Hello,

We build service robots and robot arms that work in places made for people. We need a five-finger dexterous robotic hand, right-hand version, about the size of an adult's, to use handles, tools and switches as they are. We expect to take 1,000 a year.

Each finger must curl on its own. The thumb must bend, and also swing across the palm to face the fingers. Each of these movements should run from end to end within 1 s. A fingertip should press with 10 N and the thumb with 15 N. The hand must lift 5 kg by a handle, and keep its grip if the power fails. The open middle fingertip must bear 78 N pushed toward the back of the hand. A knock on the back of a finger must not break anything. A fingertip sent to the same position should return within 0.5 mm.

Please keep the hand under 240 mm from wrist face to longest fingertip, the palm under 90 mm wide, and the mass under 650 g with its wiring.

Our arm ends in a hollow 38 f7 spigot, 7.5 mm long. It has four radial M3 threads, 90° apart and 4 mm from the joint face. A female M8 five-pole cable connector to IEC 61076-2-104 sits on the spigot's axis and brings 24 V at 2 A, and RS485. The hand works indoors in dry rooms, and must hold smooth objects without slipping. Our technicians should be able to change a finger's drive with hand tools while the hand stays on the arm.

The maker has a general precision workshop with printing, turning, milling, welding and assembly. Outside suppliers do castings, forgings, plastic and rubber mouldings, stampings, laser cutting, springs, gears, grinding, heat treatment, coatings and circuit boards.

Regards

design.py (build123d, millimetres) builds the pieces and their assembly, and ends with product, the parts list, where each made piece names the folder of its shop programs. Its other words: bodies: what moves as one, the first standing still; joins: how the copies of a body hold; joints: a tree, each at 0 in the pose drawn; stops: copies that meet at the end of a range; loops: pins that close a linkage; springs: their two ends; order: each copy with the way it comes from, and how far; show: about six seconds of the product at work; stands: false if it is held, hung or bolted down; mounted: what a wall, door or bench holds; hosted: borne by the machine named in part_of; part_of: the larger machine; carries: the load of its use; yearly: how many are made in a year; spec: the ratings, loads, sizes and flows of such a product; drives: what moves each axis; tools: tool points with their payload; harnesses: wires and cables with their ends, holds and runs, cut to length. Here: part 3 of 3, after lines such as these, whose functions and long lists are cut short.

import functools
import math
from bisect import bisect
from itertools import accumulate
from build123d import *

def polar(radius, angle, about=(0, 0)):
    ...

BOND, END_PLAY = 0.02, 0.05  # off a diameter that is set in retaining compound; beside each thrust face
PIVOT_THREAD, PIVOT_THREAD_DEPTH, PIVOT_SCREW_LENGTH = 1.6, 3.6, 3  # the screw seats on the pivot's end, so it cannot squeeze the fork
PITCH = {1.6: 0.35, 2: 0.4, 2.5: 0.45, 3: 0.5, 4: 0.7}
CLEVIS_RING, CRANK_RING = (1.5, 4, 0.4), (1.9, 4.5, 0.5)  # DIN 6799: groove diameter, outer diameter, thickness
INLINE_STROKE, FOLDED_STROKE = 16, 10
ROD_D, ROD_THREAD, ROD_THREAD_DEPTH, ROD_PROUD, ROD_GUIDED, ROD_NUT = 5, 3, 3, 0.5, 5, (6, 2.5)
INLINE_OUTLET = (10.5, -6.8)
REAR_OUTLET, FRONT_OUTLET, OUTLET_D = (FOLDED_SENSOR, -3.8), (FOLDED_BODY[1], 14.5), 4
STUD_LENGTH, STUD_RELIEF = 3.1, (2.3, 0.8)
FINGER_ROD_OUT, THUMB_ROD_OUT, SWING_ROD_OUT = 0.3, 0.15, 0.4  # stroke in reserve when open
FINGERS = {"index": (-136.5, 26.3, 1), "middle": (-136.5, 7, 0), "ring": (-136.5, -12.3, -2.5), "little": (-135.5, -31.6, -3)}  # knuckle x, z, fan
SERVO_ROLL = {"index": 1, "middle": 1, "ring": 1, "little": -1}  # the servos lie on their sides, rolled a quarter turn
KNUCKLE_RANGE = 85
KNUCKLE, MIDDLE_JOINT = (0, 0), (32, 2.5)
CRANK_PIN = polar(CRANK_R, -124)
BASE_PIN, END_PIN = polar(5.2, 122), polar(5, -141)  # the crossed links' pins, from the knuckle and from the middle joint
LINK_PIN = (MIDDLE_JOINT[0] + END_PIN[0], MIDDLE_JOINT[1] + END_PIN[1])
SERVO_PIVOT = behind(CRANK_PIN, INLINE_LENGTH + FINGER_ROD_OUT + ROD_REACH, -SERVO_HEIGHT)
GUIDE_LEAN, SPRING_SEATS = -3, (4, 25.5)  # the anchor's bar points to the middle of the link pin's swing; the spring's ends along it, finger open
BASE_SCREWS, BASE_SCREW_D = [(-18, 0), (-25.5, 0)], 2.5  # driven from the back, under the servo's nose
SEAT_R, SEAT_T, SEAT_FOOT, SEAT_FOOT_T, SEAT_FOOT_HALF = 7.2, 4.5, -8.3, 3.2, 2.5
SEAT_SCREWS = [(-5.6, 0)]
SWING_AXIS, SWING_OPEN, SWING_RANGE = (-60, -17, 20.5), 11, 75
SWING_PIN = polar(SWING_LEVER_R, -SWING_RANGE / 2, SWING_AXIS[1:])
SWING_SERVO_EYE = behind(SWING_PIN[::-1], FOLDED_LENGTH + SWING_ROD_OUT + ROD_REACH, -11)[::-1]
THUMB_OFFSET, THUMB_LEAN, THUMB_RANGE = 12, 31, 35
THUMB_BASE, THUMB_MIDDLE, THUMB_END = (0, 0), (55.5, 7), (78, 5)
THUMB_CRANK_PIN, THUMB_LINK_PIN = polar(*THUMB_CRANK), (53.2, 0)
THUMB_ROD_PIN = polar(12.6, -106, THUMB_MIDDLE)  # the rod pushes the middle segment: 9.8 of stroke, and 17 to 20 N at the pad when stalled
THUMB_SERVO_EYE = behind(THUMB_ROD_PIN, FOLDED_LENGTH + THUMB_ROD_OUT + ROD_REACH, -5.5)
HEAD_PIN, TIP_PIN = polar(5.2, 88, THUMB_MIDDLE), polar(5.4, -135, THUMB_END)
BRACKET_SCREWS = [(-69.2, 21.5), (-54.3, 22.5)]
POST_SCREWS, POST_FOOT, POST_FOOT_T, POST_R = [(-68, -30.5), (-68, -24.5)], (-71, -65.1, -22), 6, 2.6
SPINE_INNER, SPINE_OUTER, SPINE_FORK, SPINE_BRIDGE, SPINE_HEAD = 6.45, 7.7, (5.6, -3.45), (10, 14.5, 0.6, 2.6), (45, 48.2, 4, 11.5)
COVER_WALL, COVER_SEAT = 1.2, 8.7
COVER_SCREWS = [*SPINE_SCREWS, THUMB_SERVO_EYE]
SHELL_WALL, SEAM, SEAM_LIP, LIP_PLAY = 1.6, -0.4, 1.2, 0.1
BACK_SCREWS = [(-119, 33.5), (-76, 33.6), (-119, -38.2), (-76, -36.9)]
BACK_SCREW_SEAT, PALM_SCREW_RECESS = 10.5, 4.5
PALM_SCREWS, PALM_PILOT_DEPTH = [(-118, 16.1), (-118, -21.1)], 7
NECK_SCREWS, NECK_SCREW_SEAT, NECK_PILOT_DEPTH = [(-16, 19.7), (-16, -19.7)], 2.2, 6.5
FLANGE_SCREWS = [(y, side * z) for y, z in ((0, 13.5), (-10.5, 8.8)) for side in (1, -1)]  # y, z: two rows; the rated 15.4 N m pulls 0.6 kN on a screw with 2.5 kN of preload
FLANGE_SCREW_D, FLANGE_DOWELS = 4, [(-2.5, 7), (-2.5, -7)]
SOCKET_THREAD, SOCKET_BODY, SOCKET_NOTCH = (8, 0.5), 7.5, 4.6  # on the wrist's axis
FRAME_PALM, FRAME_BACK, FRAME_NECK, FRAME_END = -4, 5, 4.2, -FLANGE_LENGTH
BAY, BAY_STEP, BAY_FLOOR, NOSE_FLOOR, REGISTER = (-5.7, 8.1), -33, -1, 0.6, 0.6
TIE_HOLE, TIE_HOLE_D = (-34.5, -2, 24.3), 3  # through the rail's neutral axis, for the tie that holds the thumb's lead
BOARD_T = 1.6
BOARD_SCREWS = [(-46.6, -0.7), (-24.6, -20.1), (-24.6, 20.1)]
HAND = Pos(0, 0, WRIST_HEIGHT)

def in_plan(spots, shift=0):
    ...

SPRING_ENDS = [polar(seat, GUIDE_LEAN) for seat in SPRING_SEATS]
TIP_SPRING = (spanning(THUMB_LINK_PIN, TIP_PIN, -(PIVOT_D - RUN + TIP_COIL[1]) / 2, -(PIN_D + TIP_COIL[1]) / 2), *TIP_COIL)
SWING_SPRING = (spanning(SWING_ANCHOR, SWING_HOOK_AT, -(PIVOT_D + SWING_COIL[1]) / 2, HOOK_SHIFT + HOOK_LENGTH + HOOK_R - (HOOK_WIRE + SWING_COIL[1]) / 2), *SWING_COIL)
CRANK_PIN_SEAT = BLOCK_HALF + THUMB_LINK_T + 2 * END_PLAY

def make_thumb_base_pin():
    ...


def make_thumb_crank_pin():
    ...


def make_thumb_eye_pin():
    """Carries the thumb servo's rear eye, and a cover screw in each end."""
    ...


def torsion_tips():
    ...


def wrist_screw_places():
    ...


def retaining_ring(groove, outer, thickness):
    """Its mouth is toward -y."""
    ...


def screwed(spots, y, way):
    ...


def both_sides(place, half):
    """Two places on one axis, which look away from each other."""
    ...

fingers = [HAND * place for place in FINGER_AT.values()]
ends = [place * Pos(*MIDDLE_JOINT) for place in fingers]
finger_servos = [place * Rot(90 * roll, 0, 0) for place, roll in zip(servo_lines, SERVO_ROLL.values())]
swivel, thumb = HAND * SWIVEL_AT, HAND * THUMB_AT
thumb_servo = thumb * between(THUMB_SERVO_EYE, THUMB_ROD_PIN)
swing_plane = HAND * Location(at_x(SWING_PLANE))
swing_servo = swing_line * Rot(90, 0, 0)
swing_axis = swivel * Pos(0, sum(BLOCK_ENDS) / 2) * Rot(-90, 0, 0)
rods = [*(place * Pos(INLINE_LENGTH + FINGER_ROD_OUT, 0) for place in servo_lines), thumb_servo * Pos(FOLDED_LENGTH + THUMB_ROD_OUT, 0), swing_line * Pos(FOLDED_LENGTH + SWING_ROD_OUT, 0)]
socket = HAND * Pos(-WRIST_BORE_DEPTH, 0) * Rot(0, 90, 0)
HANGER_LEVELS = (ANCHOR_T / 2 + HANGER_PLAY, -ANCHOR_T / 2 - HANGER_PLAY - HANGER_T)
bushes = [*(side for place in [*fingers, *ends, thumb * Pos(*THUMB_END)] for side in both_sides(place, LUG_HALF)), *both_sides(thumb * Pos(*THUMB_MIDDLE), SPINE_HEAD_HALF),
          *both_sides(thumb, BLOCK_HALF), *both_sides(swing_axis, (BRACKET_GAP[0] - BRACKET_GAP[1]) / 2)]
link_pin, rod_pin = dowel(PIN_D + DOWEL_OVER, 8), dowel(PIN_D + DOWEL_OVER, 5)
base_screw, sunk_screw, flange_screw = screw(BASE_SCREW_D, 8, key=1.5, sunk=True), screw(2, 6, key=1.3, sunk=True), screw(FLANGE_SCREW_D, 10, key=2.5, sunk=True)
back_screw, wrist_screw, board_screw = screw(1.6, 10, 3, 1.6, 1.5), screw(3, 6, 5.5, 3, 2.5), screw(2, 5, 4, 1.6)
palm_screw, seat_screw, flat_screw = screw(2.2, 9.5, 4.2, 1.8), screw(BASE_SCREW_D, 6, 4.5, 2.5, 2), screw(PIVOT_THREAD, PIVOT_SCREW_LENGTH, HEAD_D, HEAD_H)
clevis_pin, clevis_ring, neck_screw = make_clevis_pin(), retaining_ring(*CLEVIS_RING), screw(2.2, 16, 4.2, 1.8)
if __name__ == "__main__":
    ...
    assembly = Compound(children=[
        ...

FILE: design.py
        thumb * Pos(0, 0, SPINE_OUTER) * make_thumb_base_pin(),  # Thumb base pin-1
        thumb * Pos(*THUMB_CRANK_PIN, CRANK_PIN_SEAT) * make_thumb_crank_pin(),  # Thumb crank pin-1
        thumb * Pos(*THUMB_CRANK_PIN, -CRANK_PIN_SEAT - END_PLAY - CRANK_RING[2]) * retaining_ring(*CRANK_RING),  # Retaining ring-1
        thumb_servo * make_thumb_eye_pin(),  # Thumb eye pin-1
        *[place * base_screw for place in screwed(in_plan(BASE_SCREWS), NOSE_FLOOR, 1)],  # Base screw
        *[place * sunk_screw for place in screwed(BRACKET_SCREWS, BAY_FLOOR, 1)],  # Bracket screw
        *[place * sunk_screw for place in screwed(POST_SCREWS, BAY_FLOOR, 1)],  # Post screw
        *[place * seat_screw for place in screwed(in_plan(SEAT_SCREWS, SERVO_PIVOT[0]), BAY_FLOOR + SEAT_FOOT_T, 1)],  # Seat screw
        *[socket * Pos(-z, y) * flange_screw for y, z in FLANGE_SCREWS],  # Flange screw
        *[socket * Pos(-z, y) * Rot(180, 0, 0) * link_pin for y, z in FLANGE_DOWELS],  # Flange dowel
        *[HAND * place * wrist_screw for place in wrist_screw_places()],  # Wrist screw
        *[place * board_screw for place in screwed(BOARD_SCREWS, FRAME_BACK + BOARD_T, 1)],  # Board screw
        *[place * palm_screw for place in screwed(PALM_SCREWS, BAY_FLOOR, 1)],  # Palm screw
        *[place * neck_screw for place in screwed(NECK_SCREWS, NECK_SCREW_SEAT, 1)],  # Neck screw
        *[place * back_screw for place in screwed(BACK_SCREWS, BACK_SCREW_SEAT, 1)],  # Back screw
        *[place * flat_screw for at in COVER_SCREWS for place in both_sides(thumb * Pos(*at), COVER_SEAT)],  # Cover screw
    ])


# ---- The product
def point(place, *xyz):
    return [round(v, 7) for v in (place * Pos(*xyz)).position]


def way(place, *xyz):
    return [round(v, 9) for v in (place * Pos(*xyz)).position - place.position]


def copies(name, *numbers):
    return [f"{name}-{k}" for k in numbers]


def hinge(name, on, moves, place, at, span):
    return {"name": name, "type": "hinge", "on": on, "moves": moves, "at": point(place, *at), "axis": way(place, 0, 0, 1), "range": span}


def slide(name, on, moves, place, stroke, out):
    return {"name": name, "type": "slide", "on": on, "moves": moves, "at": point(place, 0, 0), "axis": way(place, 1, 0), "range": [round(-out, 2), round(stroke - out, 2)]}


def loop(a, b, place, at):
    return {"between": [a, b], "at": point(place, *at), "axis": way(place, 0, 0, 1)}


def spring(copy, a, b, place, ends):
    return {"copy": copy, "from": [a, point(place, *ends[0])], "to": [b, point(place, *ends[1])]}


def put(names, place=None, direction=None, travel=30):
    step = {"put": [names] if isinstance(names, str) else names}
    return {**step, "from": way(place, *direction), "travel": travel} if place else step


def led(names, place, *moves):
    return {**put(names), "path": [way(place, *move) for move in moves]}


def moulded_on(name):
    return {**put(name), "in_place": "poured"}


def hooked_in(name):
    """Threaded over the open end of a spring's loop."""
    return {**put(name), "in_place": "threaded"}


def bushed(k):
    """Both bushes of the k-th joint."""
    return [put(f"Joint bush-{n}", bushes[n - 1], ABOVE, 10) for n in (2 * k - 1, 2 * k)]


def pinned(pivot, k, place):
    return [put(pivot, place, BELOW), put(f"Pivot screw-{k}", place, ABOVE)]


def tipped(k):
    return [put(f"Rod shim-{k}", rods[k - 1], AHEAD), put(f"Rod end-{k}", rods[k - 1], AHEAD)]


def group(name, *steps):
    return {"group": name, "steps": list(steps)}


def made(material, finish, *names, **words):
    return {name: {"folder": name.lower().replace(" ", "_"), "material": material, "finish": finish, **words} for name in names}


def servo_pieces(name, unit, grams):
    thread = {"male": False, "d": ROD_THREAD, "pitch": 0.5, "from": [0, 0, 0], "to": [-ROD_THREAD_DEPTH, 0, 0]}
    return {name: {"bought": unit, "material": "aluminium 6061-T6", "finish": "aluminium", "grams": grams - 2.5},
            f"{name} rod": {"bought": unit, "material": "stainless steel 303", "finish": "stainless steel", "grams": 2.5, "threads": [thread]}}

AHEAD, BEHIND, INSIDE, OUTSIDE, ABOVE, BELOW = (1, 0, 0), (-1, 0, 0), (0, 1, 0), (0, -1, 0), (0, 0, 1), (0, 0, -1)
WRIST_SIDE, FINGER_SIDE, BACK_SIDE, PALM_SIDE = AHEAD, BEHIND, INSIDE, OUTSIDE
WHITE, GREY, BLACK = "#eef0f8 paint", "#85888e anodised", "#262626 rubber"
END_COPIES = [("End segment-1", "Finger pad-1"), ("Long end segment-1", "Long finger pad-1"), ("End segment-2", "Finger pad-2"), ("Short end segment-1", "Short finger pad-1")]
INLINE_THRUST, FOLDED_THRUST, THUMB_THRUST = (70, 100), (105, 150), (126, 180)  # newtons, rated and stalled; the thumb's servo has a slower gear


def drive(joint, servo, k, thrust, lever, speed):
    # Torques hold at the mean lever; at the ends of the range they fall to 69% (fingers shut), 75% (thumb shut) and 85% (swing)
    return {"joint": joint, "by": [f"{servo}-{k}", f"{servo} rod-{k}"], "rated": round(thrust[0] * lever / 1000, 2), "peak": round(thrust[1] * lever / 1000, 2), "speed": speed}


def pressed(k, holder):
    return [[bush, holder, "press"] for bush in copies("Joint bush", 2 * k - 1, 2 * k)]


def dowelled(pin, holder):
    return [[pin, holder, "press"], [pin, holder, "glue"]]  # a fit light enough for thin and cast lugs, secured by retaining compound


bodies, joins, joints, stops, loops, springs, drives, finger_groups = {"palm": ["Palm frame-1"]}, [], [], [], [], [], [], []
for k, (name, place, (end, pad)) in enumerate(zip(FINGERS, fingers, END_COPIES), 1):
    rockers, links, hangers = (copies(piece, 2 * k - 1, 2 * k) for piece in ("Rocker", "Finger link", "Spring hanger"))
    # The rockers turn on the journals of the knuckle's bushes, and only the spring holds the segment against them, so a blow from behind folds the finger
    # and squeezes the spring no further than closing does. They stand with the segment that they push
    bodies |= {
        f"{name} first": [*(f"{piece}-{k}" for piece in ("First segment", "Finger sleeve", "Clevis pin", "Clevis ring", "Knuckle pivot", "Middle pivot", "Spring anchor", "Finger spring")),
                          *rockers, *copies("Pivot screw", k, k + 5)],
        f"{name} end": [end, pad, f"Link pin-{k + 4}", *copies("Joint bush", 2 * k + 7, 2 * k + 8)],
        f"{name} links": [*links, *hangers],  # the hangers swivel by 2 degrees against the links
        f"{name} servo": [f"Finger servo-{k}"],
        f"{name} rod": [f"Finger servo rod-{k}", f"Rod shim-{k}", f"Rod end-{k}"]}
    joins += [[pad, end, "overmould"], [f"Finger sleeve-{k}", f"First segment-{k}", "overmould"], *pressed(k, f"Finger base-{k}"), *pressed(k + 4, end),
              *dowelled(f"Link pin-{k}", f"Finger base-{k}"), *dowelled(f"Link pin-{k + 4}", end), [f"Clevis ring-{k}", f"Clevis pin-{k}", "snap"],
              [f"Servo bearing-{k}", f"Servo seat-{k}", "glue"]]  # retaining compound; the thrust goes into the shoulder
    joints += [hinge(f"{name} knuckle", "palm", f"{name} first", place, KNUCKLE, [0, KNUCKLE_RANGE]),
               hinge(f"{name} middle joint", f"{name} first", f"{name} end", place, MIDDLE_JOINT, [0, 90]),
               hinge(f"{name} link pin", "palm", f"{name} links", place, BASE_PIN, [0, 86]),
               hinge(f"{name} servo bearing", "palm", f"{name} servo", place, SERVO_PIVOT, [-1.3, 2]),  # a ball joint
               slide(f"{name} stroke", f"{name} servo", f"{name} rod", rods[k - 1], INLINE_STROKE, FINGER_ROD_OUT)]
    stops.append({"joint": f"{name} knuckle", "at": 0, "between": [f"First segment-{k}", f"Finger base-{k}"]})
    loops += [loop(f"{name} links", f"{name} end", place, LINK_PIN), loop(f"{name} rod", f"{name} first", place, CRANK_PIN)]
    springs.append(spring(f"Finger spring-{k}", f"{name} links", f"{name} first", place, SPRING_ENDS))
    drives.append(drive(f"{name} knuckle", "Finger servo", k, INLINE_THRUST, 10.4, 100))
    finger_groups += [
        group(f"{name} drive", put([f"Finger servo-{k}", f"Finger servo rod-{k}", f"Servo bearing-{k}"]), put(f"Servo seat-{k}", place, BEHIND), *tipped(k)),
        # A blade between the rockers backs the lugs while the bushes are pressed in
        group(f"{name} base", put(f"Finger base-{k}"), put(rockers, place, OUTSIDE), *bushed(k)),
        group(f"{name} first", put(f"First segment-{k}"), moulded_on(f"Finger sleeve-{k}")),
        # The hangers' eyes go through the spring first; the anchor then parts them, and the coils spring over its rear eye
        group(f"{name} spring", put(f"Finger spring-{k}"), *(led(hanger, place, (0, 0, -z / 2), (-30, 0.5)) for hanger, z in zip(hangers, HANGER_LEVELS)),
              put(f"Spring anchor-{k}", place, polar(1, GUIDE_LEAN))),
        # Pliers hold the spring squeezed until the link pin is in; the anchor's head rests on that pin until the pivots take it
        group(name, put(end), moulded_on(pad), *bushed(k + 4), put(f"@{name} spring", place, BEHIND), put(links, place, BEHIND), put(f"Link pin-{k + 4}", place, ABOVE),
              led(f"@{name} first", place, (-6, 0), (-5, 1.2), (-35, 0)), *pinned(f"Middle pivot-{k}", k + 5, place),
              put(f"@{name} base", place, BEHIND), put(f"Link pin-{k}", place, BELOW), *pinned(f"Knuckle pivot-{k}", k, place))]

bodies |= {
    "thumb swivel": ["Swivel block-1", "Lever pin-1", "Thumb crank pin-1", "Retaining ring-1", "Thumb base spring-1", "Spring arbor-1", "Swing shaft-1", "Pivot screw-12", "Set screw-1", *copies("Joint bush", 21, 22)],
    "thumb first": ["Thumb spine-1", "Thumb cover-1", "Thumb back cover-1", "Thumb base pin-1", "Thumb eye pin-1", "Link pin-10", *copies("Joint bush", 19, 20), *copies("Cover screw", *range(1, 7))],
    "thumb middle": ["Thumb middle segment-1", "Thumb sleeve-1", "Knuckle pivot-5", "Rod pin-1", "Thumb tip spring-1", *copies("Thumb pivot", 1, 2), *copies("Pivot screw", 5, 10, 11)],
    "thumb end": ["Thumb end segment-1", "Thumb pad-1", "Link pin-9", *copies("Joint bush", 17, 18)],
    "thumb links": copies("Thumb link", 1, 2), "thumb tip links": copies("Thumb tip link", 1, 2),
    "thumb servo": ["Thumb servo-1"], "thumb rod": ["Thumb servo rod-1", "Rod shim-5", "Rod end-5"],
    "swing servo": ["Swing servo-1"], "swing rod": ["Swing servo rod-1", "Rod shim-6", "Rod end-6", "Swing hook-1"]}
joins += [["Palm pad-1", "Palm shell-1", "glue"], ["Thumb sleeve-1", "Thumb middle segment-1", "overmould"], ["Thumb pad-1", "Thumb end segment-1", "overmould"],
          *pressed(9, "Thumb end segment-1"), *pressed(10, "Thumb spine-1"), *pressed(11, "Swivel block-1"), *pressed(12, "Thumb bracket-1"),
          *dowelled("Lever pin-1", "Swivel block-1"), *dowelled("Rod pin-1", "Thumb middle segment-1"), ["Retaining ring-1", "Thumb crank pin-1", "snap"],
          ["Thumb eye pin-1", "Thumb spine-1", "press"], *dowelled("Link pin-10", "Thumb spine-1"), *dowelled("Link pin-9", "Thumb end segment-1"),
          *dowelled("Eye pin-1", "Servo post-1"), *dowelled("Eye pin-2", "Palm frame-1"), *([pad, "Palm frame-1", "glue"] for pad in copies("Gap pad", 1, 2)),
          *dowelled("Flange dowel-1", "Wrist flange-1"), *dowelled("Flange dowel-2", "Wrist flange-1")]
joints += [hinge("thumb swing", "palm", "thumb swivel", swing_plane, SWING_AXIS[1:], [0, SWING_RANGE]),
           hinge("thumb bend", "thumb swivel", "thumb first", thumb, THUMB_BASE, [0, THUMB_RANGE]),
           hinge("thumb middle joint", "thumb first", "thumb middle", thumb, THUMB_MIDDLE, [0, 46]),
           hinge("thumb end joint", "thumb middle", "thumb end", thumb, THUMB_END, [0, 44.5]),
           hinge("thumb link pin", "thumb swivel", "thumb links", thumb, THUMB_CRANK_PIN, [0, 41]),
           hinge("thumb tip link pin", "thumb first", "thumb tip links", thumb, HEAD_PIN, [0, 46.5]),
           hinge("thumb servo eye", "thumb first", "thumb servo", thumb, THUMB_SERVO_EYE, [-0.7, 1.2]),
           slide("thumb stroke", "thumb servo", "thumb rod", rods[4], FOLDED_STROKE, THUMB_ROD_OUT),
           hinge("swing servo eye", "palm", "swing servo", swing_plane, SWING_SERVO_EYE, [-1.8, 0.2]),
           slide("swing stroke", "swing servo", "swing rod", rods[5], FOLDED_STROKE, SWING_ROD_OUT)]
stops.append({"joint": "thumb bend", "at": 0, "between": ["Thumb pivot-2", "Thumb spine-1"]})
loops += [loop("thumb links", "thumb middle", thumb, THUMB_LINK_PIN), loop("thumb tip links", "thumb end", thumb, TIP_PIN),
          loop("thumb rod", "thumb middle", thumb, THUMB_ROD_PIN), loop("swing rod", "thumb swivel", swing_plane, SWING_PIN)]
springs += [spring("Thumb tip spring-1", "thumb middle", "thumb end", thumb, TIP_SPRING[0]), spring("Thumb base spring-1", "thumb swivel", "thumb first", thumb, torsion_tips()),
            spring("Swing spring-1", "palm", "swing rod", HAND, SWING_SPRING[0])]
drives += [drive("thumb bend", "Thumb servo", 1, THUMB_THRUST, 15.9, 39.2), drive("thumb swing", "Swing servo", 1, FOLDED_THRUST, 7, 106)]

# Screws in metal, the rod ends and the wrist socket get threadlocker, dowels retaining compound, and all bushes and eyes PTFE grease.
# The back screws and cover screws come with a dry nylon patch instead, since liquid threadlocker cracks the PC-ABS that they clamp.
# Service: a fingertip comes off by its pivot's screw and its link pin, which lies bare when the finger is shut; the thumb's tip likewise.
# Under the back shell lie the board and the plugs. There a finger's servo lifts out after its seat screw and clevis pin, which bares the two base screws;
# the finger then slides out forward, and its knuckle is opened on the bench. The palm shell and the thumb stay on.
order = [
    *finger_groups,
    group("thumb middle", put("Thumb middle segment-1"), moulded_on("Thumb sleeve-1")),
    group("thumb end", put("Thumb end segment-1"), moulded_on("Thumb pad-1"), *bushed(9), put("Thumb tip spring-1", thumb, BEHIND), put(copies("Thumb tip link", 1, 2), thumb, BEHIND),
          put("Link pin-9", thumb, ABOVE), led("@thumb middle", thumb, (-3.5, 1.2), (-4, 2.9), (-28, 0)), *pinned("Knuckle pivot-5", 5, thumb)),
    group("thumb drive", put(["Thumb servo-1", "Thumb servo rod-1"]), *tipped(5)),
    group("thumb", put("Thumb spine-1"), *bushed(10), put("@thumb drive", thumb, OUTSIDE), put("Thumb eye pin-1", thumb, ABOVE),
          put("@thumb end", thumb, AHEAD), put("Link pin-10", thumb, BELOW), *pinned("Thumb pivot-1", 10, thumb), put("Rod pin-1", thumb, BELOW),
          led(copies("Thumb link", 1, 2), thumb, (-12, 0), (-55, 15)), *pinned("Thumb pivot-2", 11, thumb),
          put("Thumb back cover-1", thumb, BELOW), put(copies("Cover screw", 2, 4, 6), thumb, BELOW)),
    group("thumb spring", put("Thumb base spring-1"), put("Spring arbor-1", thumb, BELOW)),
    group("swivel", put("Swivel block-1"), put("@thumb spring", swivel, AHEAD), *bushed(11)),
    group("bracket", put("Thumb bracket-1"), led("Joint bush-23", HAND, (-3.2, 0), (0, -15)), led("Joint bush-24", HAND, (3.2, 0), (0, -15))),
    group("swing drive", put(["Swing servo-1", "Swing servo rod-1"]), *tipped(6), put("Servo post-1", HAND, FINGER_SIDE), put("Eye pin-1", HAND, WRIST_SIDE),
          put("@swivel", HAND, ABOVE), put("Swing hook-1", HAND, FINGER_SIDE), put("Lever pin-1", HAND, FINGER_SIDE), hooked_in("Swing spring-1"), put("@bracket", HAND, BACK_SIDE),
          *pinned("Swing shaft-1", 12, swing_axis), put("Set screw-1", swivel, ABOVE)),
    group("wrist", put("Wrist flange-1"), put(copies("Flange dowel", 1, 2), HAND, FINGER_SIDE), put("Wrist socket-1", HAND, WRIST_SIDE)),
    group("palm shell", put("Palm shell-1"), put("Palm pad-1", HAND, PALM_SIDE)),
    put("Palm frame-1"), put("@wrist", HAND, WRIST_SIDE), put(copies("Flange screw", 1, 2, 3, 4), HAND, WRIST_SIDE),
    put("@swing drive", HAND, PALM_SIDE), put(copies("Bracket screw", 1, 2) + copies("Post screw", 1, 2), HAND, BACK_SIDE), put("Eye pin-2", HAND, PALM_SIDE),
    *(step for k, (name, place) in enumerate(zip(FINGERS, fingers), 1) for step in (
        put(f"@{name}", place, AHEAD, 120), put(copies("Base screw", 2 * k - 1, 2 * k), HAND, BACK_SIDE),
        put(f"@{name} drive", HAND, BACK_SIDE), put(f"Seat screw-{k}", HAND, BACK_SIDE),
        led(f"Clevis pin-{k}", place, (0, 0, 6), (0, -20)), put(f"Clevis ring-{k}", HAND, BACK_SIDE, 20))),
    put(copies("Gap pad", 1, 2), HAND, BACK_SIDE), put("Main board-1", HAND, BACK_SIDE), put(copies("Board screw", 1, 2, 3), HAND, BACK_SIDE),
    # The thumb's plug is passed through the loose shell's window and through the frame's, in plain view, before the shell is hooked over the swivel block
    {**put("@palm shell", HAND, ABOVE), "turn": {"at": point(HAND, 0, SEAM + SEAM_LIP, 38.5), "axis": way(HAND, *FINGER_SIDE), "angle": 85}},
    put(copies("Palm screw", 1, 2) + copies("Neck screw", 1, 2), HAND, BACK_SIDE),
    put("@thumb", thumb, AHEAD, 40), put(["Thumb base pin-1", "Thumb crank pin-1"], thumb, ABOVE), put("Retaining ring-1", thumb, INSIDE, 8),
    put("Thumb cover-1", thumb, ABOVE), put(copies("Cover screw", 1, 3, 5), thumb, ABOVE),
    put("Back shell-1", HAND, BACK_SIDE, 50), put(copies("Back screw", 1, 2, 3, 4), HAND, BACK_SIDE),
    *(put(f"Wrist screw-{k}", place, ABOVE) for k, place in enumerate(wrist_screw_places(), 1))]


def servo_lead(name, servo, place, outlet, out, ref, after, run, holds=None, dye=None):
    cores = [("GND", 26, "black", 2), (f"+8V_{name.upper()}", 26, "red", 2), ("SERVO_RX", 28, "yellow", 0.01), ("SERVO_TX", 28, "blue", 0.01)]
    return {"name": f"{name} lead", "after": after, "holds": holds or {}, "runs": [["servo", *run, "board"]],
            "ends": {"servo": {"on": servo, "by": "lead", "at": point(place, *outlet), "out": way(place, *out), "row": way(place, *ABOVE)},
                     "board": {"board": "Main board-1", "ref": ref, "keyed": "polarised only: all six sockets lie on one bus, and each servo answers to its own address"}},
            "wires": [[net, f"servo.{k}", f"board.{k}", f"AWG{gauge} flex {dye or colour}", amps] for k, (net, gauge, colour, amps) in enumerate(cores, 1)]}


# Rails
#   24 V, 2 A     from the arm, by the wrist socket and the supply lead to J7, then fuse F7, suppressor D1 and shunt R1. Six servos starting
#                 at once would draw 4.4 A, so U4 reads the shunt, staggers the starts and caps the servos' currents to stay within 2 A
#   8 V, 2 x 6 A  converters U1 (thumb bend, index, thumb swing) and U2 (middle, ring, little). A servo takes 0.8 A running and 2 A at its peak,
#                 and has a 2 A fuse, socket and lead of its own
#   3.3 V, 80 mA  regulator U3, from U2's 8 V, for the controller U4, the RS485 transceiver U5 and the shunt's amplifier U6
# Each servo holds its motor driver, position sensor and force sensor, and hangs on U4's serial bus by one lead:
#   thumb bend J1, index J2, middle J3, ring J4, little J5, thumb swing J6
# The arm's stop circuit cuts the 24 V; the lead screws then hold the grip.
SUPPLY_CORES = [("+24V", "red", 2), ("GND", "black", 1), ("BUS_A", "green", 0.05), ("BUS_B", "yellow", 0.05), ("GND", "black", 1)]
harnesses = [
    # Soldered to the socket's ring of five cups before the flange is fitted
    {"name": "Supply lead", "after": "Board screw-3",
     "ends": {"wrist": {"on": "Wrist socket-1", "by": "solder", "at": point(socket, 0, 0, -SOCKET_BODY), "out": way(socket, *BELOW), "row": way(HAND, *ABOVE), "pitch": 1.3},
              "board": {"board": "Main board-1", "ref": "J7"}},
     "runs": [["wrist", 36, point(HAND, -19, -8, 0), point(HAND, -22, -15, 0), "board"]],
     "wires": [[net, f"wrist.{k}", f"board.{k}", f"AWG24 PTFE {colour}", amps] for k, (net, colour, amps) in enumerate(SUPPLY_CORES, 1)]},
    *(servo_lead(name.capitalize(), f"Finger servo-{k}", place, INLINE_OUTLET, BEHIND, f"J{k + 1}", "Board screw-3", [length, point(place, 0, INLINE_OUTLET[1], 8 * SERVO_ROLL[name])])
      for k, (name, place, length) in enumerate(zip(FINGERS, finger_servos, (42, 36, 36, 35)), 1)),
    servo_lead("Swing", "Swing servo-1", swing_servo, FRONT_OUTLET, AHEAD, "J6", "Board screw-3", [36, point(HAND, -39, -12, 14), point(HAND, -33, -13, 7)]),
    servo_lead("Thumb", "Thumb servo-1", thumb_servo, REAR_OUTLET, BEHIND, "J1", "Thumb crank pin-1",
               [60, point(HAND, -53, -17, 27), point(HAND, -51, -12, 21), point(HAND, -45, -10, 18), point(HAND, -40.5, 1, 17), "frame", 31, point(HAND, -29, 13, 17), point(HAND, -34, 19, 12)],
               {"frame": {"tie": "Palm frame-1", "at": point(HAND, TIE_HOLE[0], FRAME_NECK + 1.2, 20.8), "along": way(HAND, *WRIST_SIDE)}}, "black")]  # the tie is threaded through the rail before the palm shell goes on

INLINE_UNIT = "micro linear servo actuator LAF16, in-line: coreless motor, planetary gearbox, lead screw, position and force sensors, driver, rear spherical bearing; 8 V, 16 mm, 70 N"
FOLDED_UNIT = "micro linear servo actuator LASF10, motor beside the lead screw, position and force sensors, driver, eye on its rear stud; 8 V, 10 mm"
FLAT_SCREW = {"bought": "ultra-low-head screw M1.6 x 3, cross recess", "material": "stainless steel 304", "finish": "stainless steel",
              "threads": [{"male": True, "d": PIVOT_THREAD, "pitch": PITCH[PIVOT_THREAD], "from": [0, 0, 0], "to": [0, 0, -PIVOT_SCREW_LENGTH]}]}


def knuckles(*angles):
    return {f"{name} knuckle": angle for name, angle in zip(FINGERS, angles)}


product = {
    "name": "Five-finger dexterous robot hand, right",
    "yearly": 1000,
    "pieces": {
        **made("aluminium 6061-T6", "aluminium", "Palm frame", "Thumb bracket", "Servo post"),
        **made("aluminium 6061-T6", GREY, "Wrist flange"),
        **made("aluminium 7075-T6", "aluminium", "Finger base", "Servo seat"),
        **made("aluminium 7075-T6", GREY, "Thumb spine"),
        **made("aluminium 7075-T6", "black anodised", "Swivel block"),
        **made("aluminium A380", WHITE, "First segment", "End segment", "Long end segment", "Short end segment", "Thumb middle segment", "Thumb end segment"),
        **made("silicone", BLACK, "Finger sleeve", "Finger pad", "Long finger pad", "Short finger pad", "Thumb sleeve", "Thumb pad"),
        **made("rubber NBR", BLACK, "Palm pad"),
        **made("PC-ABS", "#eef0f8 plastic", "Palm shell", "Back shell"),
        **made("PC-ABS", "#303030 plastic", "Thumb cover", "Thumb back cover"),
        **made("spring steel", "steel", "Finger spring", "Thumb tip spring", "Thumb base spring", "Swing spring", "Swing hook"),
        **made("stainless spring steel 301", "stainless steel", "Rocker", "Spring anchor", "Spring hanger", "Finger link", "Thumb link", "Thumb tip link"),
        **made("stainless steel 420", "stainless steel", "Knuckle pivot", "Middle pivot", "Thumb pivot", "Swing shaft", "Eye pin", "Lever pin", "Thumb base pin", "Thumb crank pin", "Thumb eye pin", "Clevis pin"),
        **made("stainless steel 420", "stainless steel", "Rod end", threads=[{"male": True, "d": ROD_THREAD, "pitch": 0.5, "from": [0, 0, -STUD_RELIEF[1]], "to": [0, 0, -STUD_LENGTH]}]),
        **made("phosphor bronze", "bronze", "Joint bush", "Spring arbor"),
        **made("FR4", "green plastic", "Main board"),
        **servo_pieces("Finger servo", INLINE_UNIT, 31),
        **servo_pieces("Thumb servo", FOLDED_UNIT + ", 126 N by a gear 1.2 times slower than standard, lead at the rear", 32),
        **servo_pieces("Swing servo", FOLDED_UNIT + ", 105 N, lead at the front", 32),
        "Servo bearing": {"bought": INLINE_UNIT, "material": "bearing steel 100Cr6", "finish": "steel", "grams": 1.5},
        "Wrist socket": {"bought": "M8 panel connector, 5 pins, 30 V 3 A, solder cups", "material": "brass C360", "finish": "nickel", "grams": 5,
                         "threads": [{"male": True, "d": SOCKET_THREAD[0], "pitch": SOCKET_THREAD[1], "from": [0, 0, 0], "to": [0, 0, -SOCKET_BODY]}]},
        "Gap pad": {"bought": "self-adhesive thermal pad 8 x 11 x 1, 3 W/mK", "material": "silicone", "finish": "light blue rubber"},
        "Rod shim": {"bought": "shim washer 3 x 5, assorted 0.18 to 0.42", "material": "stainless steel 304", "finish": "stainless steel"},
        **{name: {"bought": f"hardened dowel pin 2 m6 x {length}", "material": "bearing steel 100Cr6", "finish": "steel"} for name, length in (("Link pin", 8), ("Flange dowel", 8), ("Rod pin", 5))},
        "Pivot screw": FLAT_SCREW, "Cover screw": FLAT_SCREW,
        "Set screw": {"bought": "ISO4026 M3x4", "material": "stainless steel 304", "finish": "nickel"},
        "Wrist screw": {"bought": "ISO4762 M3x6", "hosted": True},
        **{name: {"bought": size} for name, size in {
            "Retaining ring": "DIN6799 1.9", "Clevis ring": "DIN6799 1.5", "Base screw": "ISO10642 M2.5x8", "Bracket screw": "ISO10642 M2x6", "Post screw": "ISO10642 M2x6", "Seat screw": "ISO4762 M2.5x6",
            "Flange screw": "ISO10642 M4x10", "Board screw": "ISO7045 M2x5", "Palm screw": "TAPPING 2.2x9.5", "Neck screw": "TAPPING 2.2x16", "Back screw": "ISO4762 M1.6x10"}.items()}},
    "bodies": bodies, "joins": joins, "joints": joints, "stops": stops, "loops": loops, "springs": springs, "drives": drives, "order": order, "harnesses": harnesses,
    # A handle with the rated 5 kg lies in the crooks of the four fingers.
    "tools": [{"on": f"First segment-{k}", "at": point(place, 26, 7), "payload_kg": 5 / len(fingers)} for k, place in enumerate(fingers, 1)],
    "show": [{"move": knuckles(85, 85, 85, 85), "seconds": 1},
             {"move": {**knuckles(0, 0, 0, 0), "thumb swing": 75}, "seconds": 1},
             {"move": {**knuckles(38, 30, 20, 12), "thumb bend": 15}, "seconds": 1},
             {"move": {**knuckles(0, 0, 85, 85), "thumb bend": 35}, "seconds": 1.2},
             {"move": {**knuckles(0, 0, 0, 0), "thumb bend": 0}, "seconds": 1},
             {"move": {"thumb swing": 0}, "seconds": 0.8}],
    "carries": [{"on": copies("First segment", 1, 2, 3, 4), "newtons": 50, "way": way(HAND, *BACK_SIDE)}],
    "stands": False, "mounted": ["Wrist flange-1"], "part_of": "robot arm",
    "spec": {"grams": 540, "size": [217.8, None, None], "volts": 24, "watts": 48,
             "loads": [{"on": "Long end segment-1", "newtons": 78, "way": way(HAND, *BACK_SIDE), "at": point(ends[1], 40, 6)},
                       {"on": "Thumb end segment-1", "newtons": 15, "way": way(thumb, *OUTSIDE), "at": point(thumb, 97, 11)}]},
}
